We sell building-brick sets and want one that flies. Retail buyers are asking for a toy quadcopter that a child builds from studded bricks, crashes, and builds again, with a small astronaut figure in the box.

1. Volume: 100,000 kits a year.
2. The packaging text is fixed: 3.7 V; 29 W and 24,000 rpm in a full climb; 0.09 h (about 5½ minutes) of mixed indoor flying.
3. Standing ready to fly, propellers turning, the craft fits a 170 mm square and is at most 55 mm high.
4. At most 85 g with battery and figure.
5. It is built from pieces of our brick range: studs 4.8 mm in diameter and 3.2 mm high, on an 8.0 mm pitch. No tools for building.
6. After a fall of 1 m onto a hard floor it may come apart, but must go together again.
7. Propellers and motors can be changed at home without soldering. Parts that differ only by direction of rotation must be tellable apart without printing.
8. It flies with our present 2.4 GHz handset, and the child can see which end is the front.
9. The battery is charged outside the craft on our present USB lead, which has a two-pole BT2.0 connector rated 9 A, for one lithium polymer cell.
10. Leave a place at each rotor where an optional guard can hook on. The guard will be designed afterwards.
11. The astronaut is 40 to 50 mm tall, in white, black and red, and stands on two neighbouring studs.
12. Factory cost at most US$9 a kit, without handset, guard, charging lead and packing.
13. We are a toy moulder with a small electronics line. We have no two-colour moulding, and we do not run tools with collapsing cores.

**Design reasoning**

**What has to leave the floor**

Mass comes first, because it sets the motors. Adding up cell, motors, electronics and bricks, I estimate 74 g with the figure aboard, so each rotor hovers on 18.5 g. A small craft needs about 1.5 times its weight in thrust to climb and recover, so I look for nearly 30 g a rotor.

The US$9 rules out brushless motors, which need a three-phase driver each, and also gearboxes. That leaves brushed coreless motors with the propeller pressed on the shaft. I take a 7 x 20 mm motor: 0.8 ohm, 48,000 rpm unloaded at 3.7 V, hence 0.74 mN m per ampere.

For a 60 mm propeller I estimate 30 g and 1.44 mN m at 24,000 rpm, still to be tested. Thrust and torque then follow the square of speed:

- Climb: 1.44 / 0.74 = 1.95 A a motor. Four motors at 3.7 V draw 28.8 W. Total thrust is 120 g, 1.6 times the weight.
- Hover: 1.44 x 18.5 / 30 = 0.89 mN m, so 1.2 A a motor and 4.8 A in all.

The motor stands 1.5 A lastingly, or 1.11 mN m. Hover is inside that. A climb is not, so the firmware must limit 2.1 A to 10 seconds.

A 75 mm propeller would still fit the 170 mm square. For equal thrust, though, torque grows with diameter, to 1.11 mN m in hover, which uses up the whole lasting rating. A 50 mm one loses half its thrust at the 24,000 rpm that the packaging fixes, (50/60)^4 = 0.48, and the craft would stay on the floor. So it is 60 mm.

A 600 mAh cell lasts 0.6 / 4.8 = 0.125 h in hover, which leaves a margin over 0.09 h for climbing. The stock pouch is 43 x 23 x 7 mm with a 3 mm protection strip on its end. At 25 C it can give 15 A.

**A battery bay made of bricks**

The cell is the heaviest single thing, so the frame grows round it. A solid deck with the cell on top would carry a roof that does nothing and lift the cell by a plate. An open ring lets it sink in. Eight by five studs leaves a window of 48.2 x 24.2 mm. One stud shorter leaves 40.2 mm, less than the cell, and one narrower leaves 16.2 mm.

Two smooth bars under the ring carry the cell. A four-stud plate on each long side makes the bay two plates deep, and two five-stud plates close it. A plate is 3.9 mm high, so the bay is 7.8 mm deep and leaves 0.8 mm for swelling, with 0.6 mm a side. Lengthwise a 3 mm foam pad, squeezed to 2.2 mm, stops the cell sliding.

Every plate has the same section: 1.15 mm walls, a 0.95 mm roof, and 1 mm wide ribs and hollow pins that grip a 4.8 mm stud in a 4.78 mm circle. I estimate 8 N a stud. The smooth bars and the controller have 4.82 mm studs, doubling the interference, because cell and electronics hang from them. Such fits can't be trusted from a drawing, so the rib grooves are cut shallow in the steel and deepened after first shots.

**Arms that let go**

The ring is longer than it is wide. Arms at 45 degrees would put the motors 104 mm apart one way and 80 mm the other. At 60 degrees to the long side, with the motor 34 mm from the corner stud, they stand 90 by 90.9 mm, so roll and pitch have nearly the same lever. The discs then fill 150 x 151 mm.

A one-piece airframe would be lighter, but it breaks where a brick joint opens, and it isn't a brick set. Each motor pod therefore has a two-stud tongue that meets a stub on the frame, and one four-stud plate above and one below bridge the two. With a single plate, only stud friction would keep the motor upright. With two, the tongue is held between faces. Levering the upper plate about its inner end, 0.3 N of lift pulls 0.3 x 37.9 / 11.9 = 0.96 N on the frame's second stud, against about 8 N.

The controller box hangs 12.4 mm below the bars. Three plates make a leg of 11.7 mm, and the box would sit on the floor. Four make 15.6 mm. I use sixteen two-stud plates instead of four tall leg pieces, so that a leg too comes apart in a crash.

**Keeping a hot motor cool and still**

In hover a warm winding turns about 1.2² x 0.95 = 1.4 W into heat. A pod that hugs the can would trap it. The pod's bore is 8.9 mm at its mouths, which with draft leaves 0.8 to 0.95 mm round the can, and three ribs hold the can at 6.92 mm. Two ribs stand 60 degrees apart opposite the third, so the cup springs oval and takes the can by hand. A snap-on cap has four windows. Propeller wash enters by the two on the pod's open side, runs down the can and leaves by the half-open floor. The windows open through the cap's shoulder, so its tool needs no slides or collapsing core. The cap hooks over two barbs, and a small loop on the pod's outer side takes the guard.

The shaft runs in the motor's own bronze sleeves. There is no encoder, as the loop closes on the gyro.

**Electronics and wiring**

One four-layer board carries controller, gyro and accelerometer, 2.4 GHz radio, four motor switches with current shunts, and a 31 mm quarter-wave aerial (the chips aren't in the model yet). It drops straight into the housing onto two spigots, because the notches for sockets and switch run out to the rim, and the lid's posts clamp it with two screws. Each motor's two 0.9 mm wires leave the pod's floor, pass the leg and plug into the box's side. The BT2.0 plug sits on the cell's leads and stands 7.5 mm out of the box to be pulled by hand, which isolates everything. The slide switch feeds only logic and lamps. Two lamps shine through clear lenses in the nose.

At this volume every hard plastic piece we make is injection moulded: ABS for bricks, pods, caps, box and figure, PP for propellers, clear PS for lenses. The foam pad is die-cut. Without two-colour moulding, lenses, visor and hands are separate cemented pieces. One pip marks clockwise and two anticlockwise, under blades and pods and beside each motor socket.

**Building it**

The factory fits motors, caps and propellers to the pods and closes the controller. The child presses bars under the frame, box under bars, side plates on top, then lower plate, pod and upper plate at each corner, plugs in the motors and adds the legs. The cell goes in last, under the two long plates. Lifting those plates frees it for charging. For a motor change, propeller and cap come off and the can is pushed out from below.

**Check against the brief**

1. Volume: injection moulding suits it, but 1.6 million two-stud plates a year need cavities and cycle times still to be worked out.
2. 3.7 V met. 28.8 W and 24,000 rpm calculated for bursts of 10 seconds on a fresh cell, and missed on any other: a warm winding needs 1.85 + 1.95 x 0.95 = 3.7 V, which leaves nothing for sag. Before release the motor must get a faster winding, chosen once the voltage left at the motors is measured at up to 9 A, with the cut-offs named below fitted; it takes more current for the same torque, so the limits in amperes must then be worked out again. 0.125 h in hover calculated. Mixed flight time to be tested.
3. Met: 150 x 151 mm of 170, 46.8 mm high of 55.
4. Met on the estimate: 74 g of 85.
5. Met for pitch and height of the building studs, 8.0 and 3.2 mm, and without tools: the child presses studs and plugs. Studs are 4.8 mm, but 4.82 mm on bars and box, a miss: unless you allow it, which is still to be asked, the pockets must take the extra grip. Grip to be tested.
6. To be tested.
7. Plugs and pips met: one pip or two, and motor leads red and blue or white and black. Pushing a motor out takes an estimated 31 N and a blunt stick, to be tested; that is the price of ribs that alone stop it turning. If it is too stiff at home, the ribs must grip less.
8. Lamps met: two, on the nose alone. Link and range to be tested.
9. Connector met in type: BT2.0, 9 A. Please confirm that your lead's half has the pins. 7.8 A in a climb calculated, and more with the faster winding; staying under 9 A rests on the firmware, to be tested. Its limits as now set allow 3 x 2.1 + 3.2 = 9.5 A for 20 ms, so the 3.2 A peak must drop to 2.6 A.
10. Met: a loop on each pod, open 3.9 x 2.5 mm.
11. Met: 44.8 mm of 40 to 50, in the three colours, with soles 8 mm apart.
12. Not costed. Brushed direct drive, repeated plates and tools with few slides serve it. Parts, moulding and labour must be priced before tools are ordered.
13. Met: one colour a piece, and cores that draw straight.

The weak spot is heat. I estimate a can near 70 °C in hover, but about 95 °C if 1.5 A were held for minutes, too hot for comfort in ABS. The current limits, and the stop for a blocked rotor, depend on firmware still to be written. I have it hold the lasting current to 1.3 A, or to the same torque with the faster winding, which in a room at 25 °C gives 25 + 45 x (1.3 / 1.2)² = 78 °C, at the price of gentler long climbs. Hover takes 1.2 A only by estimate, so whether it stays under that limit is to be tested, and so is the can's heat right after a 10-second climb. A blocked motor draws 3.7 / 0.8 = 4.6 A, or 4.2 / 0.8 = 5.3 A on a full cell, and only the firmware would stop it, so the child's safety is missed here. Before release each motor must get a cut-off that works without the firmware and still allows the 10-second climb. Its tripping current and delay have to be worked out and tested, first for the present winding and then for the faster one. The model has neither the faster winding nor the cut-offs, and still allows 1.5 A lastingly instead of 1.3 A.

design.py (build123d, millimetres) builds the pieces and their assembly, and ends with product, the parts list, where each made piece names the folder of its shop programs. Part 1 of 2:

FILE: design.py
"""Brick quadcopter kit, assembled, with its astronaut standing beside it. The lamps face -y, the nose."""

import functools
import math

from build123d import *


UP = (Align.CENTER, Align.CENTER, Align.MIN)
DOWN = (Align.CENTER, Align.CENTER, Align.MAX)
DRAFT = 0.6
GRIP = 0.02  # finished interference on ribs, for fits that part by hand; a rib is a groove in the steel, cut shallow and deepened to this after trial shots
RIB_GRIP = 0.09  # interference on ribs that crush
CEMENT_PLAY = 0.1  # round the lenses and the figure's pegs
PIP_R, PIP_H, PIP_PITCH = 0.5, 0.2, 1.5  # on the undersides of blades, pods and lid: one pip for clockwise, two for anticlockwise

# Brick system: 8 mm pitch, 4.8 mm studs
PITCH = 8
WIDTH = 7.8
PLATE = 3.9
STUD_D = 4.8
TIGHT_STUD_D = STUD_D + GRIP  # twice the hold, where cell and controller hang from the frame
STUD_H = 3.2
STUD_LEAD = 0.3  # lead-in
STUD_CORE_D, STUD_CAP = 2.6, 1.2  # studs are cored from below
GATE_D, GATE_DISH_D, GATE_DISH = 1, 2, 0.3
SOCKET = STUD_D - GRIP
POCKET = 2.95
BRICK_WALL, BRICK_RIB = 1.15, 1
POCKET_W = WIDTH - 2 * BRICK_WALL
BEARER_ROOF = 1.4
PIN_D, PIN_BORE = PITCH - SOCKET, 1.4  # hollow pins between the sockets

# Frame and arms
FRAME_STUDS = (8, 5)
CORNER_X, CORNER_Y = ((n - 1) * PITCH / 2 for n in FRAME_STUDS)
BAY = (2 * CORNER_X - WIDTH, 2 * CORNER_Y - WIDTH)  # two plates high
BAY_LEAD = 0.4  # lead-in for the cell
ARM_ANGLE = 60
BAR_X = 1.5 * PITCH
LEG_PLATES = 4
UNDER = LEG_PLATES * PLATE  # underside of the bearers and lower arm plates
DECK = UNDER + 2 * PLATE  # top of the frame and the pods' tongues
CORNERS = [(-1, -1), (-1, 1), (1, 1), (1, -1)]  # rotors 1 to 4: front right, rear right, rear left, front left
PROP_ANGLES = [78, 95, 82, 95]  # from each arm; the hands go by diagonals, two of each, so that it can fly

# Motor: coreless 7 x 20
MOTOR_D, MOTOR_L, MOTOR_WALL = 7, 20, 0.3
SHAFT_D, SHAFT_OUT = 1, 6
NOSE_D, NOSE_H = 2.5, 0.5
TUBE_D, TUBE_L = 2.4, 14.5
SLEEVE_D, SLEEVE_L, SLEEVE_PLAY = 1.9, 1.8, 0.04
MAGNET_D, MAGNET_L = 5, 12.5
BELL_D, BELL_WALL, BELL_TOP, BELL_L = 6.1, 0.4, 1, 14.8
COMMUTATOR_D, COMMUTATOR_L = 1.6, 2.4
BRUSH_CAP_H = 3
MOTOR_OHMS, MOTOR_AMPS, BOOST_AMPS = 0.8, 1.5, 2.1  # winding; lasting current; current allowed for a climb
MOTOR_WIRE = 0.9  # AWG 26, the heaviest that the plug takes

# Motor pod; heights from the top of its tongue
POD_R, POD_BELOW, POD_RIM = 5.6, 8, 8
POD_REACH = 10  # from the tongue's last stud to the shaft
MOTOR_REACH = 3 * PITCH + POD_REACH
MOTOR_TOP = 15
POD_BORE_R = 4.45  # the propeller's wash comes in by the cap's windows, passes down the can and leaves by the floor
POD_FLOOR, POD_SHELF, POD_LEDGE = 1.2, 1.2, 0.5
MOTOR_GRIP = 0.08  # interference on the can, which only the ribs keep from turning, also when the pod is hot
POD_SEAT_R, POD_RIB, POD_RIB_TOP, POD_LEAD = (MOTOR_D - MOTOR_GRIP) / 2, 1.1, 6, 0.8
POD_RIB_ANGLES = (90, 240, 300)  # two stand close together, so that the cup springs oval and takes the can by hand
POD_GATE_Y, POD_PIPS = -3, (0, -4.4, -POD_BELOW)  # under the floor
LEAD_SLOT = (5.4, 3.6)  # passes the motor's plug
HALF_WALL_R, HALF_WALL_H = 4.58, 6.2  # slimmed to go inside the cap
HALF_WALL_PLAY = 0.1  # round the can
BARB_W, BARB_H, BARB_OUT, BARB_LAND = 3.2, 1.5, 0.6, 0.4  # catches the loop by 0.33
POD_PARTING = POD_RIM - BARB_H
EYE_W, EYE_R, EYE_H, EYE_BAR, EYE_ROUND = 6.2, 9.5, 1.5, 1.15, 0.35
SHUT_OFF = 3  # where steel meets steel

# Motor cap; heights from its rim
CAP_R, CAP_H, CAP_WALL, CAP_HOLE = 5.75, 8, 0.92, 5
CAP_ROOF = POD_RIM + CAP_H - MOTOR_TOP
CAP_SEAT, CAP_PLAY = 0.7, 0.15  # centres the cap on the can
CAP_SHOULDER, CAP_FLAT_R = 1.4, 3.9
WINDOW_W, WINDOW_SILL, WINDOW_R, CAP_ROUND = 3.7, 3.4, 0.6, 0.3
LATCH_W, LATCH_T, LATCH_BAR, LATCH_ROOT, LATCH_PLAY = 5.6, 1.1, 1, 2.4, 0.1
LATCH_END_PLAY = 0.3  # under the barb; takes up pod, can and cap
LATCH_DROP = BARB_H + LATCH_END_PLAY + LATCH_BAR
LATCH_INSIDE = [(CAP_R + 0.02, 0), (CAP_R + LATCH_PLAY + 0.02, LATCH_BAR - LATCH_DROP), (CAP_R + LATCH_PLAY + 0.25, -LATCH_DROP)]

# Propeller; heights from the bottom of its hub
HUB_D, HUB_H, HUB_GAP = 4.2, 6.6, 0.8
HUB_Z = POD_RIM + CAP_H + HUB_GAP
HUB_BORE = MOTOR_TOP + SHAFT_OUT - HUB_Z
HUB_BORE_D = 1.1
HUB_DIMPLE_D, HUB_DIMPLE = 1, 0.3  # sinks the gate
BLADE_PIPS = 8  # from the shaft
BLADE_BLEND = 0.3
BLADE_Z, BLADE_EDGE = 2.8, 0.4
ROOT_ANGLE, TIP_ANGLE, PROP_R = 24, 6, 30
BLADE_ROWS = [  # radius, leading edge, trailing edge, thickness
    (1, 1.5, -1.7, 1.2), (3.5, 2.3, -2.7, 1.15), (6.5, 3, -3.4, 1.1), (9.5, 3.7, -3.8, 1.05), (13, 4.2, -4, 1), (16, 4.4, -4, 1),
    (19, 4.5, -3.7, 0.95), (22, 4.4, -3.3, 0.9), (25, 3.9, -2.6, 0.85), (27, 3.3, -1.9, 0.8), (28.5, 2.6, -1.2, 0.8), (29.5, 1.8, -0.4, 0.75), (PROP_R, 1, 0.3, 0.7),
]

# Controller; heights from the housing's rim
BOX_X, BOX_Y, BOX_H = 3 * PITCH + WIDTH, 4 * PITCH + WIDTH, 12.4
BOX_Z = UNDER - BOX_H
BOX_WALL, BOX_ROOF = 1.4, 1.2
LID_T, LID_REBATE, LID_PLAY, LID_LIFT = 1.1, 0.45, 0.2, 0.3
VENT, VENT_X, VENT_PITCH = (7, 1.2), 7.5, 3
BOARD_X, BOARD_FRONT, BOARD_REAR, BOARD_T, BOARD_Z, BOARD_R = 28.2, -18, 15, 1, 4.5, 1
BOARD_TOP = BOARD_Z + BOARD_T
SCREWS = [(0, -7), (0, 11)]
SCREW_D, SCREW_L, SCREW_HEAD_D, SCREW_HEAD_H = 1.7, 6, 3.2, 1.4
SCREW_CLEAR, SCREW_PILOT, BOSS_D, POST_D, POST_BORE = 2.1, 1.35, 4.2, 5.6, 3.7
BOARD_PILOT, BOARD_PILOT_H, BOARD_PILOT_PLAY = 3, 0.8, 0.15  # a spigot on each boss locates the board
LAMP_X, LAMP_Z, LAMP_STUD_L = 11.5, 7, 4.2
LENS_D, LENS_L, LENS_SINK, LENS_LEAD = 3, 3.4, 0.1, 0.2
LENS_SEAT = LAMP_STUD_L - LENS_SINK - LENS_L
LIGHT_WAY = 2.4  # behind the lens
LAMP_BASE, LAMP_BODY, LAMP_D, LAMP_L, LAMP_Y = (3, 0.5, 2), (2.2, 1.6, 2), 1.7, 2.8, -15.4  # side-looking LED, 3020 pattern
SWITCH_BODY, SWITCH_Y, SWITCH_PINS, SWITCH_LUGS = (8.6, 4.4, 4.4), -15.8, 2, 8.2  # slide switch, C&K OS102011MA1Q
KNOB, KNOB_Z, KNOB_PLAY, SWITCH_TRAVEL = (2, 4, 1.5), 2.2, 0.5, 2  # that switch's lever, for which the slot is 3 wider
NOTCH_PLAY, NOTCH_R, TONGUE_PLAY = 0.2, 0.4, 0.15
MOTOR_SOCKET_Y = 11.5
MOTOR_SOCKET = dict(mouth=BOX_X / 2 + 0.3, body=(5.4, 4.15, 3.4), room=(3.2, 3.25, 2.5), pitch=1.25, back=4.5, pin=0.35, hole=0.6, contact=0.9, out=1.7)  # Hirose DF13, 1.25 mm
BATTERY_SOCKET = dict(mouth=BOX_X / 2 + 2.5, body=(7.6, 6, 4.4), room=(4.4, 4.9, 3.3), pitch=2.5, back=6.25, pin=1, hole=1.2, contact=1.6, out=5)  # BT2.0 type, 1 mm round pins
PLUG_GRIP = 0.04
PIN_SET_BACK, CONTACT_GRIP = 0.6, 0.02
PIN_OUT = 0.9  # leads past the board
AERIAL_AT, AERIAL_D, AERIAL_RISE, AERIAL_RUN = (12.5, 2), 0.5, 4, 17  # quarter wave at 2.4 GHz
AERIAL_Y = 13.4

# Battery
BATTERY, BATTERY_WIRE = (43, 23, 7), 1.5  # cell 702343, which leaves the bay 0.6 a side and 0.8 above to swell; leads AWG 22
BATTERY_STRIP, STRIP_LIFT = (3, 21, 5), 0.6  # protection board under tape
PAD, PAD_LIFT = (3, 18, 3), 1  # foam on the strip's end, squeezed to 2.2 by the frame, keeps the cell from sliding

# Astronaut
FIGURE_AT, FIGURE_TURN = (-30, -90), 50
SHIN, THIGH, CROTCH, BELT, SHOULDER = (6.8, 6.8), 6.4, 11.5, 18, 31.5
CROTCH_BLEND, KNEE, KNEE_R, KNEE_DEPTH = 1.8, 9.5, 0.3, 0.15
SOLE_BORE, SOLE_RIB_D, SOLE_RIB_FROM = 4.9, 0.8, 1.5  # three short ribs grip each stud
TOE_L, TOE_H = 1.3, 2.6  # the heel is as long as the toe
WAIST, CHEST, FIGURE_WALL = (14, 6.2), (13.6, 5.9), 1.1
SPIGOT_H, HIP_STOP = 2.5, 1.2
NECK_D, NECK_H, COLLAR_D, COLLAR_H = 5.6, 2.9, 8, 0.6
NECK_RINGS, NECK_STEP = 3, 0.3  # each ring smaller than the one below
NECK_PEG = (3.6, 2.2)
HELMET, HELMET_R = (12, 11, 10.4), 4.4
VISOR, VISOR_DROP, VISOR_SEAT = (9.2, 6.8), 0.5, 2.7
HELMET_CORE = (7.4, 4.6, 6)  # cored out through the face
ARM_D, WRIST_D, ARM_L, ARM_SPLAY, ARM_X, ARM_Z = 4.4, 3.8, 10, 17, 9.2, 29.4
SHOULDER_CAP, SLEEVE_STEP = 2.6, 0.2
ARM_PEG, ARM_PEG_DROP, ARM_CORE, HAND_PEG = (2.4, 2), 0.6, 11, (1.8, 2.6)
HAND_D, HAND_W, HAND_HOLE = 5.6, 3.8, 1.8


def row(count):
    return [(k - (count - 1) / 2) * PITCH for k in range(count)]


def lean(height, angle=DRAFT):
    return height * math.tan(math.radians(angle))


def arm_place(corner, reach=0, z=0):
    """On an arm's centre line, with x pointing outward."""
    sx, sy = corner
    heading = math.degrees(math.atan2(sy * math.sin(math.radians(ARM_ANGLE)), sx * math.cos(math.radians(ARM_ANGLE))))
    return Location((sx * CORNER_X, sy * CORNER_Y, z), (0, 0, heading)) * Pos(reach, 0, 0)


@functools.cache
def stud(diameter=STUD_D):
    with BuildPart() as part:
        Cylinder(diameter / 2, STUD_H, align=UP)
        chamfer(part.edges().sort_by(Axis.Z)[-1], STUD_LEAD)
    return part.part


@functools.cache
def stud_core():
    """From the pocket's roof: room for the tip of the stud below, and the core of the stud above."""
    tip = STUD_H - POCKET + 0.05
    with BuildPart() as part:
        Cone(SOCKET / 2 - 0.01, SOCKET / 2 - 0.01 - tip, tip, align=UP)
        Cone(STUD_CORE_D / 2, STUD_CORE_D / 2 - 0.1, PLATE + STUD_H - STUD_CAP - POCKET, align=UP)
    return part.part


@functools.cache
def gate_dish():
    """The dish round a pin gate, below a stud's top."""
    with BuildPart() as part:
        Cylinder(GATE_DISH_D / 2, GATE_DISH, align=DOWN)
        Cylinder(GATE_D / 2, GATE_DISH, align=DOWN, mode=Mode.SUBTRACT)
    return part.part


def pips(count):
    """Stand out below z = 0, in a row along x."""
    with BuildPart() as part:
        with Locations((0, 0, PIP_R - PIP_H)):
            with GridLocations(PIP_PITCH, 0, count, 1):
                Sphere(PIP_R, rotation=(90, 0, 90))
    return part.part


def clutch(ribs, pins):
    """What grips the studs in a pocket: hollow pins between them, and ribs on the walls. A rib is given by its stud's place, with x toward the wall."""
    with BuildSketch() as sketch:
        with Locations(ribs):
            Rectangle(SOCKET, BRICK_RIB, align=(Align.MIN, Align.CENTER))
            Circle(SOCKET / 2, mode=Mode.SUBTRACT)
        with Locations(pins):
            Circle(PIN_D / 2)
            Circle(PIN_BORE / 2, mode=Mode.SUBTRACT)
    return sketch.sketch


def row_clutch(count):
    xs = row(count)
    ribs = [Location((x, 0), turn) for x in xs for turn in (90, -90)] + [Location((xs[0], 0), 180), Location((xs[-1], 0), 0)]
    return clutch(ribs, [(x, 0) for x in row(count - 1)])


def plate(count, studded=None, stud_d=STUD_D):
    """A single-row plate standing on z = 0; its second stud carries the gate."""
    studs = [x for k, x in enumerate(row(count)) if studded is None or k in studded]
    with BuildPart() as part:
        with BuildSketch():
            Rectangle((count - 1) * PITCH + WIDTH, WIDTH)
        extrude(amount=PLATE, taper=DRAFT)
        with Locations([(x, 0, PLATE) for x in studs]):
            add(stud(stud_d))
        with BuildSketch():
            Rectangle((count - 1) * PITCH + POCKET_W, POCKET_W)
            add(row_clutch(count), mode=Mode.SUBTRACT)
        extrude(amount=POCKET, mode=Mode.SUBTRACT)
        with Locations([(x, 0, POCKET) for x in studs]):
            add(stud_core(), mode=Mode.SUBTRACT)
        with Locations((studs[1], 0, PLATE + STUD_H)):
            add(gate_dish(), mode=Mode.SUBTRACT)
    return part.part


def make_plate_1x2():
    return plate(2)


def make_plate_1x4():
    return plate(4)


def make_plate_1x5():
    return plate(5)


def make_bearer():
    """Smooth between its end studs, where the battery lies."""
    with BuildPart() as part:
        add(plate(5, studded=(0, 4), stud_d=TIGHT_STUD_D))
        with Locations((0, 0, POCKET)):  # thicker roof
            Box(3 * PITCH, POCKET_W, BEARER_ROOF - (PLATE - POCKET), align=DOWN)
    return part.part


FRAME_GATES = [(sx * (CORNER_X - PITCH), sy * CORNER_Y) for sx, sy in CORNERS]


def make_frame():
    xs, ys = (row(n) for n in FRAME_STUDS)
    studs = [(x, y) for x in xs for y in ys if abs(x) == CORNER_X or abs(y) == CORNER_Y]
    studs += [tuple(arm_place(c, PITCH).position)[:2] for c in CORNERS]
    pins = [(x, s * CORNER_Y) for x in row(len(xs) - 1) for s in (-1, 1)] + [(s * CORNER_X, y) for y in row(len(ys) - 1) for s in (-1, 1)]
    pins += [tuple(arm_place(c, PITCH / 2).position)[:2] for c in CORNERS]
    ribs = [Location((x, s * CORNER_Y), turn) for x in xs[1:-1] for s in (-1, 1) for turn in (90, -90)]
    ribs += [Location((s * CORNER_X, y), turn) for y in ys[1:-1] for s in (-1, 1) for turn in (0, 180)]
    ribs += [arm_place(c, PITCH) * Rot(0, 0, turn) for c in CORNERS for turn in (-90, 0, 90)]
    with BuildPart() as part:
        with BuildSketch():
            Rectangle(2 * CORNER_X + WIDTH, 2 * CORNER_Y + WIDTH)
        extrude(amount=PLATE, taper=DRAFT)
        with BuildSketch():  # corner stubs
            with Locations([arm_place(c) for c in CORNERS]):
                Rectangle(PITCH + WIDTH / 2, WIDTH, align=(Align.MIN, Align.CENTER))
        extrude(amount=PLATE, taper=DRAFT)
        with BuildSketch(-Plane.XY.offset(PLATE)):  # battery window
            Rectangle(*(size + 2 * lean(PLATE) for size in BAY))
        extrude(amount=PLATE + 1, taper=DRAFT, mode=Mode.SUBTRACT)
        chamfer(part.faces().sort_by(Axis.Z)[-1].inner_wires()[0].edges(), BAY_LEAD)
        with Locations([(x, y, PLATE) for x, y in studs]):
            add(stud())
        with BuildSketch():
            Rectangle(2 * CORNER_X + POCKET_W, 2 * CORNER_Y + POCKET_W)
            Rectangle(2 * CORNER_X - POCKET_W, 2 * CORNER_Y - POCKET_W, mode=Mode.SUBTRACT)
            with Locations([arm_place(c) for c in CORNERS]):
                Rectangle(PITCH + POCKET_W / 2, POCKET_W, align=(Align.MIN, Align.CENTER))
            add(clutch(ribs, pins), mode=Mode.SUBTRACT)
        extrude(amount=POCKET, mode=Mode.SUBTRACT)
        with Locations([(x, y, POCKET) for x, y in studs]):
            add(stud_core(), mode=Mode.SUBTRACT)
        with Locations([(x, y, PLATE + STUD_H) for x, y in FRAME_GATES]):
            add(gate_dish(), mode=Mode.SUBTRACT)
    return part.part


TONGUE_END = -(POD_REACH + PITCH + WIDTH / 2)


def over_tongue():
    """The room above the tongue, where the pod's parting steps down and its wall leans the other way."""
    flare = lean(POD_PARTING, SHUT_OFF)
    with BuildPart() as part:
        with BuildSketch(Plane.YZ):
            Polygon((-WIDTH / 2, 0), (WIDTH / 2, 0), (WIDTH / 2 + flare, POD_PARTING), (-WIDTH / 2 - flare, POD_PARTING), align=None)
        extrude(amount=2 * TONGUE_END)
    return part.part


POD_SPLIT = Plane((0, 0, POD_RIM), z_dir=(0, 1, -lean(1, SHUT_OFF)))  # the half wall's ends, and where the bore's two cores meet


def pod_rib(section, angle, draft):
    """Its flanks are drafted toward the core that forms it."""
    with BuildPart() as part:
        with BuildSketch(Plane.XZ):
            Polygon(*section, align=None)
        revolve(axis=Axis.Z)
        with BuildSketch(Plane.YZ.rotated((0, 0, angle))):
            Trapezoid(POD_RIB, POD_BELOW + POD_RIM, 90 - draft)
        extrude(amount=POD_R, mode=Mode.INTERSECT)
    return part.part


@functools.cache
def pod_body():
    """On the shaft's axis, with x outward, the half wall toward +y and z = 0 on top of the tongue."""
    floor, foot, shelf = POD_FLOOR - POD_BELOW, MOTOR_TOP - MOTOR_L, POD_RIM - POD_SHELF
    can_room, wall = MOTOR_D / 2 + HALF_WALL_PLAY, POD_BORE_R + 0.2
    studs = (-POD_REACH, -POD_REACH - PITCH)
    with BuildPart() as part:
        # cup
        Cone(POD_R + lean(POD_PARTING), POD_R, POD_PARTING, align=UP)
        add(over_tongue(), mode=Mode.INTERSECT)
        with BuildSketch(Plane.XZ) as cup:
            Polygon((0, -POD_BELOW), (POD_R - lean(POD_PARTING + POD_BELOW), -POD_BELOW), (POD_R, POD_PARTING), (POD_R - lean(BARB_H), POD_RIM), (0, POD_RIM), align=None)
            fillet(cup.vertices().group_by(Axis.Y)[0].sort_by(Axis.X)[-1], 0.4)
        revolve(axis=Axis.Z)
        # tongue
        with BuildSketch(Plane((0, 0, 0), x_dir=(1, 0, 0), z_dir=(0, 0, -1))):
            Rectangle(-TONGUE_END, WIDTH, align=(Align.MAX, Align.CENTER))
        extrude(amount=PLATE, taper=DRAFT)
        with Locations([(x, 0) for x in studs]):
            add(stud())
        with BuildSketch(Plane.XY.offset(-PLATE)):
            Rectangle(-TONGUE_END - BRICK_WALL, POCKET_W, align=(Align.MAX, Align.CENTER))
            Circle(POD_R, mode=Mode.SUBTRACT)
            with Locations((sum(studs) / 2, 0)):
                add(row_clutch(2), mode=Mode.SUBTRACT)
        extrude(amount=POCKET, mode=Mode.SUBTRACT)
        with Locations([(x, 0, POCKET - PLATE) for x in studs]):
            add(stud_core(), mode=Mode.SUBTRACT)
        with Locations((studs[1], 0, STUD_H)):  # the same mark as on the plates; the pod's gate is under its cup
            add(gate_dish(), mode=Mode.SUBTRACT)
        # eye for the hoop guard
        with BuildPart() as eye:
            with BuildSketch(Plane.XY.offset(POD_PARTING)) as outline:
                Rectangle(EYE_R + 1, EYE_W, align=(Align.MIN, Align.CENTER))
                Circle(EYE_R, mode=Mode.INTERSECT)
                fillet(outline.vertices().filter_by(lambda v: v.X > POD_R and abs(v.Y) > EYE_BAR), EYE_BAR * 0.8)
            extrude(amount=-EYE_H)
            with BuildSketch(Plane.XY.offset(POD_PARTING)):
                Rectangle(EYE_R, EYE_W - 2 * EYE_BAR, align=(Align.MIN, Align.CENTER))
                Circle(EYE_R - EYE_BAR, mode=Mode.INTERSECT)
                Circle(POD_R + 0.2, mode=Mode.SUBTRACT)
            extrude(amount=-EYE_H, mode=Mode.SUBTRACT)
            fillet(eye.edges().filter_by(Plane.XY), EYE_ROUND)
        # barbs for the cap
        with BuildPart():
            with BuildSketch(Plane.YZ):
                Polygon((0, POD_PARTING), (POD_R + BARB_OUT, POD_PARTING), (POD_R + BARB_OUT, POD_PARTING + BARB_LAND), (POD_R - 0.05, POD_RIM), (0, POD_RIM), align=None)
            revolve(axis=Axis.Z)
            Box(BARB_W, 4 * POD_R, 4 * POD_RIM, mode=Mode.INTERSECT)
        # half wall that shields the can and pilots the cap
        with BuildPart():
            with Locations((0, 0, POD_RIM)):
                Cone(HALF_WALL_R + lean(HALF_WALL_H), HALF_WALL_R, HALF_WALL_H, align=UP)
            split(bisect_by=POD_SPLIT, keep=Keep.TOP)
        with Locations((0, 0, shelf)):
            Cone(can_room, can_room + lean(MOTOR_TOP - shelf), MOTOR_TOP - shelf, align=UP, mode=Mode.SUBTRACT)
        # air way: the open side is cored from above, down to the floor
        with BuildPart(mode=Mode.SUBTRACT):
            with Locations((0, 0, floor)):
                Cone(POD_BORE_R - lean(POD_RIM - floor), POD_BORE_R, POD_RIM - floor, align=UP)
            split(bisect_by=POD_SPLIT, keep=Keep.BOTTOM)
        # the side under the half wall is cored from below, and lets the air out
        with BuildPart(mode=Mode.SUBTRACT):
            with Locations((0, 0, -POD_BELOW)):
                Cone(POD_BORE_R, POD_BORE_R - lean(shelf + POD_BELOW), shelf + POD_BELOW, align=UP)
            split(bisect_by=POD_SPLIT, keep=Keep.TOP)
        with BuildSketch(Plane.XY.offset(-POD_BELOW)):
            SlotOverall(*LEAD_SLOT)
        extrude(amount=POD_FLOOR, mode=Mode.SUBTRACT)
        # three ribs hold the can clear of the wall: one hangs from the shelf, two stand on the floor and carry the ledge
        hanging = [(POD_SEAT_R, foot), (wall, foot), (wall, shelf + POD_LEAD), (can_room + 0.1, shelf + POD_LEAD), (POD_SEAT_R, shelf)]
        standing = [(POD_SEAT_R - POD_LEDGE, floor), (wall, floor), (wall, POD_RIB_TOP + POD_LEAD), (POD_SEAT_R, POD_RIB_TOP - POD_LEAD), (POD_SEAT_R, foot), (POD_SEAT_R - POD_LEDGE, foot)]
        add(pod_rib(hanging, POD_RIB_ANGLES[0], -DRAFT))
        add([pod_rib(standing, angle, DRAFT) for angle in POD_RIB_ANGLES[1:]])
    return part.part


def make_pod_left():
    with BuildPart() as part:
        add(pod_body())
        with Locations(POD_PIPS):
            add(pips(2))
    return part.part


def make_pod_right():
    with BuildPart() as part:
        add(pod_body())
        with Locations(POD_PIPS):
            add(pips(1))
        mirror(about=Plane.XZ, mode=Mode.REPLACE)
    return part.part


def cap_room():
    bore, top, seat = CAP_R - CAP_WALL, CAP_H - CAP_ROOF, (MOTOR_D + CAP_PLAY) / 2
    with BuildPart() as part:
        with BuildSketch(Plane.XZ):
            Polygon((0, 0), (bore + 0.2, 0), (bore, 0.3), (bore - lean(top - 1), top - CAP_SEAT), (seat + 0.2, top - CAP_SEAT), (seat, top - CAP_SEAT + 0.2), (seat, top), (0, top), align=None)
        revolve(axis=Axis.Z)
    return part.part


def cap_windows():
    """Four windows that open through the shoulder, so that the cap needs no slides."""
    height = CAP_H - WINDOW_SILL + 1
    with BuildPart() as part:
        for angle in (45, 135):
            with BuildSketch(Plane.XZ.rotated((0, 0, angle))) as window:
                with Locations((0, WINDOW_SILL)):
                    Trapezoid(WINDOW_W - lean(height, 2), height, 91, align=(Align.CENTER, Align.MIN))
                fillet(window.vertices().group_by(Axis.Y)[0], WINDOW_R)
            extrude(amount=2 * CAP_R, both=True)
        with Locations((0, 0, WINDOW_SILL)):
            Cone(CAP_R - CAP_WALL - 0.1, CAP_R - CAP_WALL - 0.1 - lean(height, SHUT_OFF), height, align=UP, mode=Mode.SUBTRACT)
    return part.part


def make_motor_cap():
    outer = CAP_R + LATCH_PLAY + LATCH_T
    with BuildPart() as part:
        # latch loops
        with BuildSketch(Plane.XZ):
            Polygon(*LATCH_INSIDE, (outer, -LATCH_DROP), (outer - lean(LATCH_DROP + 1.5), 1.5), (CAP_R - 0.3, LATCH_ROOT + 0.2), (CAP_R - 0.3, 0), align=None)
        revolve(axis=Axis.Z)
        with BuildSketch(Plane.XZ) as loop:
            with Locations((0, -LATCH_DROP)):
                Trapezoid(LATCH_W, LATCH_DROP + CAP_H, 90 - DRAFT, align=(Align.CENTER, Align.MIN))
            fillet(loop.vertices().group_by(Axis.Y)[0], WINDOW_R)
            with Locations((0, LATCH_BAR - LATCH_DROP)):
                Trapezoid(BARB_W + 2 * (LATCH_PLAY + lean(LATCH_DROP + CAP_H)), LATCH_DROP + CAP_H, 90 + DRAFT, align=(Align.CENTER, Align.MIN), mode=Mode.SUBTRACT)
        extrude(amount=2 * CAP_R, both=True, mode=Mode.INTERSECT)
        # dome
        with BuildPart() as dome:
            with BuildSketch(Plane.XZ) as section:
                Polygon((0, 0), (CAP_R, 0), (CAP_R - lean(CAP_H), CAP_H - CAP_SHOULDER / 2), (CAP_FLAT_R, CAP_H), (0, CAP_H), align=None)
                fillet(section.vertices().sort_by(Axis.X)[-2], CAP_SHOULDER / 2)
            revolve(axis=Axis.Z)
            add(cap_windows(), mode=Mode.SUBTRACT)
            fillet(dome.edges(Select.NEW).sort_by(Axis.Z)[:-4], CAP_ROUND)  # sills and jambs
            Cylinder(CAP_HOLE / 2, CAP_H, align=UP, mode=Mode.SUBTRACT)
            fillet(dome.faces().sort_by(Axis.Z)[-1].inner_wires()[0].edges(), CAP_ROUND)
        add(cap_room(), mode=Mode.SUBTRACT)
    return part.part


def blade_face(radius, y):
    """Height of a blade's flat underside; its angle falls evenly from root to tip."""
    return BLADE_Z + lean(y, ROOT_ANGLE + (TIP_ANGLE - ROOT_ANGLE) * radius / PROP_R)


@functools.cache
def propeller_body():
    """Turns anticlockwise."""
    with BuildPart() as part:
        for radius, lead, trail, thick in BLADE_ROWS:
            crest = (lead + trail) / 2
            with BuildSketch(Plane.YZ.offset(radius)):
                with BuildLine():
                    low = Polyline((trail, blade_face(radius, trail) + BLADE_EDGE), (trail, blade_face(radius, trail)), (lead, blade_face(radius, lead)), (lead, blade_face(radius, lead) + BLADE_EDGE))
                    ThreePointArc(low @ 1, (crest, blade_face(radius, crest) + min(thick, BLADE_EDGE + (lead - trail) / 5)), low @ 0)
                make_face()
        blade = loft()
        add(blade.rotate(Axis.Z, 180))
        Cylinder(HUB_D / 2, HUB_H - HUB_D / 2, align=UP, rotation=(0, 0, 90))
        fillet(part.edges(Select.NEW), BLADE_BLEND)
        with Locations((0, 0, HUB_H - HUB_D / 2)):
            Sphere(HUB_D / 2, arc_size1=0, align=UP, rotation=(0, 0, 90))
        with Locations((0, 0, HUB_H)):
            Cylinder(HUB_DIMPLE_D / 2, HUB_DIMPLE, align=DOWN, mode=Mode.SUBTRACT)
        with BuildSketch():  # three flats crush onto the 1 mm shaft
            Circle(HUB_BORE_D / 2)
            RegularPolygon((SHAFT_D - RIB_GRIP) / 2, 3, major_radius=False, mode=Mode.INTERSECT)
        extrude(amount=HUB_BORE, mode=Mode.SUBTRACT)
        Cone(HUB_BORE_D / 2 + 0.3, HUB_BORE_D / 2 - 0.2, 0.5, align=UP, mode=Mode.SUBTRACT)
    return part.part


def propeller(count):
    with BuildPart() as part:
        add(propeller_body())
        with Locations((-BLADE_PIPS, 0, BLADE_Z), (BLADE_PIPS, 0, BLADE_Z)):
            add(pips(count))
    return part.part


def make_propeller_ccw():
    return propeller(2)


def make_propeller_cw():
    with BuildPart() as part:
        add(mirror(propeller(1), Plane.XZ, mode=Mode.PRIVATE))
    return part.part


def housing_room():
    with BuildPart() as part:
        with BuildSketch():
            Rectangle(BOX_X - 2 * BOX_WALL, BOX_Y - 2 * BOX_WALL)
        extrude(amount=BOX_H - BOX_ROOF, taper=DRAFT)
        Box(BOX_X - 2 * (BOX_WALL - LID_REBATE), BOX_Y - 2 * (BOX_WALL - LID_REBATE), LID_T + LID_LIFT, align=UP)
    return part.part


NOTCHES = {  # places on the rim with x pointing in, width, height
    "motors": ([Location((sx * BOX_X / 2, sy * MOTOR_SOCKET_Y), 90 + 90 * sx) for sx, sy in CORNERS], MOTOR_SOCKET["body"][1] + 2 * NOTCH_PLAY, BOARD_Z + NOTCH_PLAY),
    "battery": ([Location((-BOX_X / 2, 0), 0)], BATTERY_SOCKET["body"][1] + 2 * NOTCH_PLAY, BOARD_TOP + BATTERY_SOCKET["body"][2] + NOTCH_PLAY),
    "switch": ([Location((0, -BOX_Y / 2), 90)], KNOB[0] + SWITCH_TRAVEL + 2 * KNOB_PLAY, BOARD_TOP + KNOB_Z + KNOB[2] / 2 + KNOB_PLAY),
}
TONGUES = {"battery": BOARD_TOP - NOTCH_PLAY, "switch": BOARD_TOP + KNOB_Z - KNOB[2] / 2 - KNOB_PLAY}  # how far the lid closes these notches


def notch(width, height):
    """Open to the rim, so that the board drops straight in with its sockets and its switch."""
    with BuildPart() as part:
        with BuildSketch(Plane.YZ) as outline:
            Trapezoid(width + 2 * lean(height, SHUT_OFF), height, 90 - SHUT_OFF, align=(Align.CENTER, Align.MIN))
            fillet(outline.vertices().group_by(Axis.Y)[-1], NOTCH_R)
        extrude(amount=2 * BOX_WALL, both=True)
    return part.part


def lamp_stud():
    """Hollow, with a seat for the lens; rises from the nose at z = 0."""
    with BuildPart() as part:
        with Locations((0, 0, LAMP_STUD_L)):
            Cone(STUD_D / 2 + lean(LAMP_STUD_L + BOX_WALL / 2), STUD_D / 2, LAMP_STUD_L + BOX_WALL / 2, align=DOWN)
        with Locations((0, 0, LENS_SEAT)):
            Cylinder(LENS_D / 2, LAMP_STUD_L, align=UP, mode=Mode.SUBTRACT)
        chamfer(part.edges().group_by(Axis.Z)[-1], 0.2)
    return part.part


BOX_STUDS = [(sx * BAR_X, sy * CORNER_Y) for sx, sy in CORNERS]
NOSE = Plane.XZ.offset(BOX_Y / 2 - lean(LAMP_Z))
LAMP_STUDS = [NOSE.location * Pos(s * LAMP_X, LAMP_Z) for s in (-1, 1)]


def make_housing():
    with BuildPart() as part:
        with BuildSketch():
            Rectangle(BOX_X, BOX_Y)
        extrude(amount=BOX_H, taper=DRAFT)
        with Locations([(x, y, BOX_H) for x, y in BOX_STUDS]):
            add(stud(TIGHT_STUD_D))
        with Locations(LAMP_STUDS):
            add(lamp_stud())
            Cylinder(LIGHT_WAY / 2, 4 * BOX_WALL, mode=Mode.SUBTRACT)
        add(housing_room(), mode=Mode.SUBTRACT)
        with Locations([(x, y, BOX_H - BOX_ROOF) for x, y in BOX_STUDS]):
            Cone(STUD_CORE_D / 2, STUD_CORE_D / 2 - 0.1, BOX_ROOF + STUD_H - STUD_CAP, align=UP, mode=Mode.SUBTRACT)
        for places, width, height in NOTCHES.values():
            with Locations(places):
                add(notch(width, height), mode=Mode.SUBTRACT)
        # screw bosses, each with a spigot for the board and a lead-in for the screw
        tip, boss, spigot, pilot = BOARD_TOP - BOARD_PILOT_H, BOSS_D / 2, (BOARD_PILOT - BOARD_PILOT_PLAY) / 2, SCREW_PILOT / 2
        for x, y in SCREWS:
            with BuildSketch(Plane.XZ.shift_origin((x, 0, 0)).offset(-y)):
                Polygon((pilot + 0.2, tip), (spigot - 0.3, tip), (spigot, tip + 0.3), (spigot, BOARD_TOP), (boss - 0.1, BOARD_TOP), (boss, BOX_H - BOX_ROOF),
                        (pilot, BOX_H - BOX_ROOF), (pilot, tip + 0.3), align=None)
            revolve(axis=Axis((x, y, 0), (0, 0, 1)))
    return part.part


def make_lamp_lens():
    """Cemented into a lamp stud, against its shoulder; its back lies on z = 0."""
    with BuildPart() as part:
        with BuildSketch(Plane.XZ) as section:
            Rectangle((LENS_D - CEMENT_PLAY) / 2, LENS_L, align=Align.MIN)
            fillet(section.vertices().group_by(Axis.X)[-1].sort_by(Axis.Y)[-1], LENS_D / 2 - 0.2)
            chamfer(section.vertices().group_by(Axis.Y)[0].sort_by(Axis.X)[-1], LENS_LEAD)
        revolve(axis=Axis.Z)
    return part.part


LID = [size - 2 * (BOX_WALL - LID_REBATE + LID_PLAY) for size in (BOX_X, BOX_Y)]
SCREW_SEAT = BOARD_Z - LID_T


def lid_tongue(width, height, rise):
    """Fills the lower part of a notch, flush with the wall."""
    with BuildPart() as part:
        with BuildSketch(Plane.XZ):
            Trapezoid(BOX_WALL - 0.1, rise, 90 - DRAFT, align=Align.MIN)
        extrude(amount=width, both=True)
        add(notch(width - 2 * TONGUE_PLAY, height), mode=Mode.INTERSECT)
    return part.part


def make_lid():
    # Two hollow posts press the board against the housing's bosses
    with BuildPart() as part:
        with BuildSketch():
            RectangleRounded(*LID, 0.5)
            with GridLocations(2 * MOTOR_SOCKET["mouth"], 2 * MOTOR_SOCKET_Y, 2, 2):  # clear the motor sockets
                RectangleRounded(2 * MOTOR_SOCKET["body"][0] + 4 * NOTCH_PLAY, MOTOR_SOCKET["body"][1] + 4 * NOTCH_PLAY, 0.5, mode=Mode.SUBTRACT)
            with GridLocations(2 * VENT_X, VENT_PITCH, 2, 4):
                SlotOverall(*VENT, mode=Mode.SUBTRACT)
        extrude(amount=LID_T)
        with Locations(SCREWS):
            Cone(POST_D / 2, POST_D / 2 - lean(BOARD_Z), BOARD_Z, align=UP)
            Cone(POST_BORE / 2, POST_BORE / 2 - lean(SCREW_SEAT), SCREW_SEAT, align=UP, mode=Mode.SUBTRACT)
            Cylinder(SCREW_CLEAR / 2, BOARD_Z, align=UP, mode=Mode.SUBTRACT)
        for name, rise in TONGUES.items():
            places, width, height = NOTCHES[name]
            with Locations(places):
                add(lid_tongue(width, height, rise))
        for k, (sx, sy) in enumerate(CORNERS):
            with Locations((sx * VENT_X, sy * MOTOR_SOCKET_Y)):
                add(pips(1 + k % 2))
    return part.part


def socket_pins(kind, side, y):
    return [(side * (kind["mouth"] - kind["back"]), y + s * kind["pitch"] / 2) for s in (-1, 1)]


BOARD_HOLES = [  # diameter, places
    (BOARD_PILOT, SCREWS),
    (MOTOR_SOCKET["hole"], [p for sx, sy in CORNERS for p in socket_pins(MOTOR_SOCKET, sx, sy * MOTOR_SOCKET_Y)]),
    (BATTERY_SOCKET["hole"], socket_pins(BATTERY_SOCKET, -1, 0)),
    (0.9, [(k * SWITCH_PINS, SWITCH_Y) for k in (-1, 0, 1)]),
    (1.5, [(s * SWITCH_LUGS / 2, SWITCH_Y) for s in (-1, 1)]),
    (0.6, [AERIAL_AT]),
]


def make_flight_board():
    with BuildPart() as part:
        with BuildSketch():
            with Locations((0, (BOARD_FRONT + BOARD_REAR) / 2)):
                RectangleRounded(BOARD_X, BOARD_REAR - BOARD_FRONT, BOARD_R)
            for d, places in BOARD_HOLES:
                with Locations(places):
                    Circle(d / 2, mode=Mode.SUBTRACT)
        extrude(amount=BOARD_T)
    return part.part


def poles(kind):
    return [Pos(0, s * kind["pitch"] / 2, 0) for s in (-1, 1)]


def pin(kind):
    """Up through the board and forward into the socket's mouth."""
    foot, high = -BOARD_T - PIN_OUT, kind["body"][2] / 2
    with BuildPart() as part:
        with BuildLine():
            FilletPolyline((-kind["back"], 0, foot), (-kind["back"], 0, high), (-PIN_SET_BACK, 0, high), radius=kind["pin"])
        with BuildSketch(Plane.XY.offset(foot)):
            with Locations((-kind["back"], 0)):
                Circle(kind["pin"] / 2)
        sweep()
    return part.part


def contact(kind):
    """Crimped on its wire behind; its slit sleeve springs onto the pin."""
    with BuildPart() as part:
        with BuildSketch(Plane.YZ.offset(kind["out"])):
            with Locations((0, kind["body"][2] / 2)):
                Circle(kind["contact"] / 2)
        extrude(amount=-kind["out"] - kind["room"][0] + 0.3)
        with BuildSketch(Plane.YZ):
            with Locations((0, kind["body"][2] / 2)):
                Circle((kind["pin"] - CONTACT_GRIP) / 2)
                Rectangle(2 * kind["contact"], kind["pin"] / 2)
        extrude(amount=-kind["room"][0], mode=Mode.SUBTRACT)
    return part.part


def socket(kind):
    """A side-entry header standing on z = 0, its mouth at x = 0 and facing +x."""
    with BuildPart() as part:
        Box(*kind["body"], align=(Align.MAX, Align.CENTER, Align.MIN))
        with Locations((0, 0, kind["body"][2] / 2)):
            Box(*kind["room"], align=(Align.MAX, Align.CENTER, Align.CENTER), mode=Mode.SUBTRACT)
        with Locations((0, 0, kind["body"][2])):  # keyway
            Box(kind["room"][0], kind["pitch"], kind["body"][2] / 2, align=(Align.MAX, Align.CENTER, Align.MAX), mode=Mode.SUBTRACT)
        with Locations(poles(kind)):
            add(pin(kind), mode=Mode.SUBTRACT)
    return part.part


def plug(kind):
    """In its socket's coordinates."""
    with BuildPart() as part:
        with Locations((kind["out"], 0, kind["body"][2] / 2)):
            Box(kind["room"][0] + kind["out"], kind["room"][1] + PLUG_GRIP, kind["room"][2] + PLUG_GRIP, align=(Align.MAX, Align.CENTER, Align.CENTER))
            chamfer(part.edges().group_by(Axis.X)[0], 0.3)
            Box(0.6, kind["body"][1], kind["body"][2], align=(Align.MAX, Align.CENTER, Align.CENTER))  # flange to pull by
        with Locations((0, 0, kind["body"][2] - 0.1)):  # key
            Box(kind["room"][0] - 0.5, kind["pitch"] - 0.1, kind["body"][2] / 2, align=(Align.MAX, Align.CENTER, Align.MAX))
        with BuildSketch(Plane.YZ.offset(kind["out"])):
            with Locations([(pole.position.Y, kind["body"][2] / 2) for pole in poles(kind)]):
                Circle(kind["contact"] / 2)
        extrude(amount=-kind["out"] - kind["room"][0], mode=Mode.SUBTRACT)
    return part.part


def make_motor_socket():
    return socket(MOTOR_SOCKET)


def make_motor_socket_pin():
    return pin(MOTOR_SOCKET)


def make_motor_plug():
    return plug(MOTOR_SOCKET)


def make_motor_plug_contact():
    return contact(MOTOR_SOCKET)


def make_battery_socket():
    return socket(BATTERY_SOCKET)


def make_battery_socket_pin():
    return pin(BATTERY_SOCKET)


def make_battery_plug():
    return plug(BATTERY_SOCKET)


def make_battery_plug_contact():
    return contact(BATTERY_SOCKET)


CARRIAGE = (3, 2.4, 2.6)  # inside the switch


def make_switch():
    with BuildPart() as part:
        Box(*SWITCH_BODY, align=UP)
        with Locations((0, 0, KNOB_Z)):
            Box(CARRIAGE[0] + SWITCH_TRAVEL, CARRIAGE[1] + 0.1, CARRIAGE[2] + 0.1, mode=Mode.SUBTRACT)
            Box(KNOB[0] + SWITCH_TRAVEL + 0.2, SWITCH_BODY[1], KNOB[2] + 0.2, align=(Align.CENTER, Align.MAX, Align.CENTER), mode=Mode.SUBTRACT)
        with GridLocations(SWITCH_PINS, 0, 3, 1):
            Cylinder(0.3, BOARD_T + PIN_OUT, align=DOWN)
        with GridLocations(SWITCH_LUGS, 0, 2, 1):
            Box(0.4, 1.2, BOARD_T + PIN_OUT, align=DOWN)
    return part.part


def make_switch_slider():
    with BuildPart() as part:
        Box(KNOB[0], SWITCH_BODY[1] / 2 + KNOB[1], KNOB[2], align=(Align.CENTER, Align.MAX, Align.CENTER))
        fillet(part.edges().filter_by(Axis.Y), 0.2)
        Box(*CARRIAGE)
    return part.part


def make_lamp():
    """Lies on its pads at the origin, and shines toward -y."""
    with BuildPart() as part:
        with Locations(Location((0, LAMP_BASE[1] / 2, LAMP_BASE[2] / 2), (90, 0, 0))):
            Cylinder(LAMP_D / 2, LAMP_L, align=UP)
        fillet(part.edges().sort_by(Axis.Y)[0], LAMP_D / 2 - 0.1)
        with Locations((0, LAMP_BASE[1] / 2)):
            Box(*LAMP_BODY, align=(Align.CENTER, Align.MAX, Align.MIN))
        Box(*LAMP_BASE, align=UP)
    return part.part


def make_aerial():
    aft = AERIAL_Y - AERIAL_AT[1]
    with BuildPart() as part:
        with BuildLine():
            FilletPolyline((0, 0, -BOARD_T - PIN_OUT), (0, 0, AERIAL_RISE), (0, aft, AERIAL_RISE), (-AERIAL_RUN, aft, AERIAL_RISE), radius=3 * AERIAL_D)
        with BuildSketch(Plane.XY.offset(-BOARD_T - PIN_OUT)):
            Circle(AERIAL_D / 2)
        sweep()
    return part.part


def make_screw():
    with BuildPart() as part:
        Cylinder(SCREW_HEAD_D / 2, SCREW_HEAD_H, align=UP)
        fillet(part.edges().sort_by(Axis.Z)[-1], 0.6)
        Cylinder(SCREW_D / 2, SCREW_L - 0.8 * SCREW_D, align=DOWN)
        with Locations((0, 0, -SCREW_L)):
            Cone(0.15, SCREW_D / 2, 0.8 * SCREW_D, align=UP)
        with Locations((0, 0, SCREW_HEAD_H)):  # cross recess
            Box(1.7, 0.4, 0.8, align=DOWN, mode=Mode.SUBTRACT)
            Box(0.4, 1.7, 0.8, align=DOWN, mode=Mode.SUBTRACT)
    return part.part


def make_battery():
    with BuildPart() as part:
        Box(*BATTERY, align=UP)
        fillet(part.edges(), 0.6)
    return part.part


def make_battery_strip():
    with BuildPart() as part:
        Box(*BATTERY_STRIP, align=(Align.MAX, Align.CENTER, Align.MIN))
        fillet(part.faces().sort_by(Axis.X)[0].edges(), 0.5)
    return part.part


def make_battery_pad():
    """As cut; its adhesive face lies on z = 0."""
    with BuildPart() as part:
        with BuildSketch():
            Rectangle(*PAD[:2])
        extrude(amount=PAD[2])
    return part.part


def make_motor_can():
    """Drawn can with its bearing tube; the front face lies on z = 0."""
    with BuildPart() as part:
        Cylinder(MOTOR_D / 2, MOTOR_L, align=DOWN)
        fillet(part.edges().sort_by(Axis.Z)[-1], 0.4)
        chamfer(part.edges().sort_by(Axis.Z)[0], 0.15)
        with Locations((0, 0, -MOTOR_WALL)):
            Cylinder(MOTOR_D / 2 - MOTOR_WALL, MOTOR_L, align=DOWN, mode=Mode.SUBTRACT)
        Cylinder(TUBE_D / 2, TUBE_L, align=DOWN)
        Cylinder(NOSE_D / 2, NOSE_H, align=UP)
        Cylinder(SLEEVE_D / 2, 2 * MOTOR_L, mode=Mode.SUBTRACT)
    return part.part


def ring(outer, inner, length):
    with BuildPart() as part:
        with BuildSketch():
            Circle(outer / 2)
            Circle(inner / 2, mode=Mode.SUBTRACT)
        extrude(amount=length)
    return part.part


def make_motor_magnet():
    return ring(MAGNET_D, TUBE_D, MAGNET_L)


def make_motor_sleeve():
    return ring(SLEEVE_D, SHAFT_D + SLEEVE_PLAY, SLEEVE_L)


def make_motor_brush_cap():
    """Closes the can; two brushes bear on the commutator, and its floor takes the shaft's end."""
    with BuildPart() as part:
        Cylinder(MOTOR_D / 2 - MOTOR_WALL, BRUSH_CAP_H, align=UP)
        with Locations((0, 0, 1)):
            Cylinder(MAGNET_D / 2, BRUSH_CAP_H, align=UP, mode=Mode.SUBTRACT)
        with Locations((0, 0, BRUSH_CAP_H - 0.2)):
            with GridLocations(0, COMMUTATOR_D + 0.24, 1, 2):
                Box(MAGNET_D, 0.2, 0.6, align=DOWN)
    return part.part


def make_motor_shaft():
    with BuildPart() as part:
        with Locations((0, 0, SHAFT_OUT)):
            Cylinder(SHAFT_D / 2, SHAFT_OUT + MOTOR_L - 1.05, align=DOWN)
        chamfer(part.edges().filter_by(GeomType.CIRCLE), 0.1)
    return part.part


def make_motor_winding():
    """Ironless bell on its commutator, in the can's coordinates."""
    with BuildPart() as part:
        with Locations((0, 0, -BELL_TOP)):
            Cylinder(BELL_D / 2, BELL_L, align=DOWN)
            Cylinder(BELL_D / 2 - BELL_WALL, TUBE_L - BELL_TOP + 0.1, align=DOWN, mode=Mode.SUBTRACT)
        with Locations((0, 0, -BELL_TOP - BELL_L)):
            Cylinder(COMMUTATOR_D / 2, COMMUTATOR_L, align=DOWN)
        Cylinder(SHAFT_D / 2, MOTOR_L, align=DOWN, mode=Mode.SUBTRACT)
    return part.part


SPIGOT = [size - 2 * FIGURE_WALL for size in WAIST]

def make_figure_legs():
    """The soles take studs one pitch apart."""
    with BuildPart() as part:
        for x in row(2):
            with BuildSketch():
                with Locations((x, 0)):
                    RectangleRounded(*SHIN, 2)
            with BuildSketch(Plane.XY.offset(CROTCH)):
                with Locations((math.copysign(WAIST[0] + 0.2 - THIGH, x) / 2, 0)):
                    RectangleRounded(THIGH, WAIST[1] + 0.2, 2)
            loft()
        with BuildSketch(Plane.XY.offset(CROTCH)):
            RectangleRounded(WAIST[0] + 0.2, WAIST[1] + 0.2, 2)
        with BuildSketch(Plane.XY.offset(BELT)):
            RectangleRounded(*WAIST, 2)
        loft()
        inseam = WAIST[0] / 2 + 0.1 - THIGH
        with BuildSketch(Plane.XY.offset(CROTCH)):  # rounded crotch
            Rectangle(inseam + CROTCH_BLEND, WAIST[1] + 1, align=(Align.MIN, Align.CENTER))
            with Locations((inseam - 0.05, 0)):
                RectangleRounded(THIGH, WAIST[1] + 0.3, CROTCH_BLEND + 0.2, align=(Align.MIN, Align.CENTER), mode=Mode.SUBTRACT)
        revolve(axis=Axis((0, 0, CROTCH), (0, -1, 0)), revolution_arc=180, mode=Mode.SUBTRACT)
        knee = (SHIN[1] + (WAIST[1] + 0.2 - SHIN[1]) * KNEE / CROTCH) / 2
        with Locations(Location((0, KNEE_DEPTH - KNEE_R - knee, KNEE), (0, 90, 0))):
            Cylinder(KNEE_R, 2 * WAIST[0], mode=Mode.SUBTRACT)
        with BuildPart() as toes:
            with BuildSketch():
                with GridLocations(PITCH, 0, 2, 1):
                    RectangleRounded(SHIN[0] - 0.4, SHIN[1] + 2 * TOE_L, 2.6)
            extrude(amount=TOE_H)
            fillet(toes.edges().group_by(Axis.Z)[-1], 1.5)
        with BuildSketch(Plane.XY.offset(BELT)):
            RectangleRounded(SPIGOT[0] - CEMENT_PLAY, SPIGOT[1] - CEMENT_PLAY, 1)
        extrude(amount=SPIGOT_H)
        chamfer(part.edges().group_by(Axis.Z)[-1], 0.3)
        with BuildSketch(Plane.XY.offset(BELT + SPIGOT_H)):  # cored from above and below
            SlotOverall(SPIGOT[0] - 2.4, SPIGOT[1] - 2.4)
        extrude(amount=CROTCH + 2.2 - BELT - SPIGOT_H, taper=DRAFT, mode=Mode.SUBTRACT)
        with GridLocations(PITCH, 0, 2, 1):
            Cone(SOLE_BORE / 2 + lean(STUD_H), SOLE_BORE / 2, STUD_H + 0.1, align=UP, mode=Mode.SUBTRACT)
            Cone(SOCKET / 2 - 0.02, SOCKET / 2 - 0.4, CROTCH - 0.5, align=UP, mode=Mode.SUBTRACT)
        with BuildSketch(Plane.XY.offset(SOLE_RIB_FROM)):
            with GridLocations(PITCH, 0, 2, 1):
                with PolarLocations((SOCKET + SOLE_RIB_D) / 2, 3, 90):
                    Circle(SOLE_RIB_D / 2)
        extrude(amount=STUD_H + 0.1 - SOLE_RIB_FROM)
    return part.part


def torso_room():
    deep = SHOULDER - BELT - FIGURE_WALL
    with BuildPart() as part:
        with BuildSketch():
            RectangleRounded(*SPIGOT, 1)
        extrude(amount=SPIGOT_H + 0.3)
        with BuildSketch():
            RectangleRounded(SPIGOT[0] - HIP_STOP, SPIGOT[1] - 0.2, 1)
        extrude(amount=deep, taper=DRAFT)
        with Locations((0, 0, deep)):
            Cone(STUD_CORE_D / 2 + 0.2, STUD_CORE_D / 2, NECK_H, align=UP)
    return part.part


def make_figure_torso():
    """Stands on the belt line."""
    high = SHOULDER - BELT
    with BuildPart() as part:
        with BuildSketch():
            RectangleRounded(*WAIST, 2)
        with BuildSketch(Plane.XY.offset(high)):
            RectangleRounded(*CHEST, 1.8)
        loft(ruled=True)
        fillet(part.edges().group_by(Axis.Z)[-1], 0.8)
        with BuildSketch(Plane.XY.offset(high - 0.8)):
            Ellipse(COLLAR_D / 2, CHEST[1] / 2 - 0.05)
        extrude(amount=COLLAR_H + 0.8)
        with Locations((0, 0, high + COLLAR_H)):
            for k in range(NECK_RINGS):
                radius, rise = (NECK_D - k * NECK_STEP) / 2, (NECK_H - COLLAR_H) * (k + 1) / NECK_RINGS
                Cone(radius, radius - lean(rise), rise, align=UP)
        with Locations((0, 0, high + NECK_H)):
            Cylinder(NECK_PEG[0] / 2, NECK_PEG[1], align=UP)
        chamfer(part.edges().group_by(Axis.Z)[-1], 0.3)
        add(torso_room(), mode=Mode.SUBTRACT)
        with Locations(Location((0, 0, ARM_Z - BELT - ARM_PEG_DROP), (0, 90, 0))):
            Cylinder((ARM_PEG[0] + CEMENT_PLAY) / 2, WAIST[0], mode=Mode.SUBTRACT)
    return part.part


def helmet_shape():
    with BuildPart() as part:
        Box(*HELMET)
        fillet(part.edges(), HELMET_R)
    return part.part


def helmet_room():
    seat = Plane.XZ.offset(HELMET[1] / 2 - VISOR_SEAT)
    with BuildPart() as part:
        with BuildSketch(seat):
            with Locations((0, -VISOR_DROP)):
                Ellipse((VISOR[0] + CEMENT_PLAY) / 2, (VISOR[1] + CEMENT_PLAY) / 2)
        extrude(amount=VISOR_SEAT)
        with BuildSketch(seat):
            SlotOverall(*HELMET_CORE[:2])
        extrude(amount=-HELMET_CORE[2], taper=SHUT_OFF)
    return part.part


def make_figure_helmet():
    with BuildPart() as part:
        add(helmet_shape())
        add(helmet_room(), mode=Mode.SUBTRACT)
        Cylinder((NECK_PEG[0] + CEMENT_PLAY) / 2, HELMET[2], align=DOWN, mode=Mode.SUBTRACT)
    return part.part


def make_figure_visor():
    """Plugs the opening through which the helmet is cored; in the helmet's coordinates."""
    with BuildPart() as part:
        with BuildSketch(Plane.XZ.offset(HELMET[1] / 2 - VISOR_SEAT)):
            with Locations((0, -VISOR_DROP)):
                Ellipse(VISOR[0] / 2, VISOR[1] / 2)
        extrude(amount=VISOR_SEAT + 1)
        chamfer(part.edges().group_by(Axis.Y)[-1], 0.3)
        with Locations((0, -0.15, 0)):
            add(helmet_shape(), mode=Mode.INTERSECT)
    return part.part


def make_figure_arm():
    """Hangs along -z from the shoulder; the same arm serves both sides."""
    with BuildPart() as part:
        with BuildSketch(Plane.XZ) as outline:
            Polygon((0, -ARM_L), (WRIST_D / 2, -ARM_L), (ARM_D / 2 - SLEEVE_STEP, -SHOULDER_CAP - SLEEVE_STEP), (ARM_D / 2, -SHOULDER_CAP), (ARM_D / 2, ARM_D / 2), (0, ARM_D / 2), align=None)
            fillet(outline.vertices().filter_by(lambda v: v.X > 0 and v.Y > 0), 1.3)
        revolve(axis=Axis.Z)
        with Locations(Rot(0, ARM_SPLAY, 0) * Location((0, 0, -ARM_PEG_DROP), (0, -90, 0))):
            Cylinder(ARM_D / 2 - 0.4, ARM_X - WAIST[0] / 2 + 0.1, align=UP)
            Cylinder(ARM_PEG[0] / 2, ARM_X - WAIST[0] / 2 + ARM_PEG[1], align=UP)
        chamfer(part.faces().sort_by(Axis.X)[0].edges(), 0.3)
        with Locations((0, 0, -ARM_L)):  # wrist socket and core
            Cone(HAND_PEG[0] / 2 - 0.05, HAND_PEG[0] / 2 - 0.2, ARM_CORE, align=UP, mode=Mode.SUBTRACT)
            Cylinder((HAND_PEG[0] + CEMENT_PLAY) / 2, HAND_PEG[1] + 0.3, align=UP, mode=Mode.SUBTRACT)
    return part.part


def make_figure_hand():
    """A ring grip, cemented into the wrist; its peg rises from z = 0."""
    with BuildPart() as part:
        with Locations(Location((0, 0, 0.4 - HAND_D / 2), (90, 0, 0))):
            Cylinder(HAND_D / 2, HAND_W)
            fillet(part.edges().filter_by(GeomType.CIRCLE), 1.3)
            Cylinder(HAND_HOLE / 2, HAND_W, mode=Mode.SUBTRACT)
        split(bisect_by=Plane.XY, keep=Keep.BOTTOM)
        Cylinder(HAND_PEG[0] / 2, HAND_PEG[1], align=UP)
        chamfer(part.edges().group_by(Axis.Z)[-1], 0.3)
    return part.part


if __name__ == "__main__":
    plate_1x2, plate_1x4, plate_1x5, bearer = make_plate_1x2(), make_plate_1x4(), make_plate_1x5(), make_bearer()
    pod_left, pod_right, cap, prop_cw, prop_ccw = make_pod_left(), make_pod_right(), make_motor_cap(), make_propeller_cw(), make_propeller_ccw()
    can, magnet, sleeve, brush_cap, shaft, winding = make_motor_can(), make_motor_magnet(), make_motor_sleeve(), make_motor_brush_cap(), make_motor_shaft(), make_motor_winding()
    motor_pin, motor_contact, battery_pin, battery_contact = make_motor_socket_pin(), make_motor_plug_contact(), make_battery_socket_pin(), make_battery_plug_contact()
    motor_socket, motor_plug, lamp, lens, screw = make_motor_socket(), make_motor_plug(), make_lamp(), make_lamp_lens(), make_screw()
    figure_arm, figure_hand = make_figure_arm(), make_figure_hand()

    pods = [arm_place(c, MOTOR_REACH, DECK) for c in CORNERS]
    motors = [pod * Pos(0, 0, MOTOR_TOP) for pod in pods]
    props = [pod * Location((0, 0, HUB_Z), (0, 0, angle)) for pod, angle in zip(pods, PROP_ANGLES)]
    cell = Pos((BAY[0] - BATTERY[0]) / 2, 0, DECK - PLATE)
    strip = cell * Pos(-BATTERY[0] / 2, 0, STRIP_LIFT)
    box = Pos(0, 0, BOX_Z)
    motor_ports = [box * Pos(sx * MOTOR_SOCKET["mouth"], sy * MOTOR_SOCKET_Y, BOARD_Z) * Rot(0, 0, 90 - 90 * sx) * Rot(180, 0, 0) for sx, sy in CORNERS]
    battery_port = box * Location((-BATTERY_SOCKET["mouth"], 0, BOARD_TOP), (0, 0, 180))
    switch_at = box * Pos(0, SWITCH_Y, BOARD_TOP)
    figure = Location((*FIGURE_AT, 0), (0, 0, FIGURE_TURN))
    head = figure * Pos(0, 0, SHOULDER + NECK_H + HELMET[2] / 2)
    shoulders = [figure * Rot(0, 0, turn) * Location((ARM_X, 0, ARM_Z), (0, -ARM_SPLAY, 0)) for turn in (0, 180)]

    assembly = Compound(children=[
        Pos(0, 0, DECK - PLATE) * make_frame(),  # Frame-1
        *[Location((s * BAR_X, 0, UNDER), (0, 0, 90)) * bearer for s in (-1, 1)],  # Bearer
        *[arm_place(c, 1.5 * PITCH, UNDER) * Rot(0, 0, 180) * plate_1x4 for c in CORNERS],  # Plate 1x4
        *[arm_place(c, 1.5 * PITCH, DECK) * Rot(0, 0, 180) * plate_1x4 for c in CORNERS],  # Plate 1x4
        *[Pos(0, s * CORNER_Y, DECK) * plate_1x4 for s in (-1, 1)],  # Plate 1x4
        *[Location((s * BAR_X, 0, DECK + PLATE), (0, 0, 90)) * plate_1x5 for s in (-1, 1)],  # Plate 1x5
        *[arm_place(c, 1.5 * PITCH, UNDER - (k + 1) * PLATE) * plate_1x2 for c in CORNERS for k in range(LEG_PLATES)],  # Plate 1x2
        *[pod * pod_right for pod in pods[0::2]],  # Pod right
        *[pod * pod_left for pod in pods[1::2]],  # Pod left
        *[pod * Pos(0, 0, POD_RIM) * cap for pod in pods],  # Motor cap
        *[at * prop_cw for at in props[0::2]],  # Propeller CW
        *[at * prop_ccw for at in props[1::2]],  # Propeller CCW
        *[at * can for at in motors],  # Motor can
        *[at * Pos(0, 0, -TUBE_L + 0.5) * magnet for at in motors],  # Motor magnet
        *[at * Pos(0, 0, z) * sleeve for at in motors for z in (NOSE_H - SLEEVE_L, -TUBE_L)],  # Motor sleeve
        *[at * Pos(0, 0, -MOTOR_L) * brush_cap for at in motors],  # Motor brush cap
        *[at * shaft for at in motors],  # Motor shaft
        *[at * winding for at in motors],  # Motor winding
        cell * make_battery(),  # Battery-1
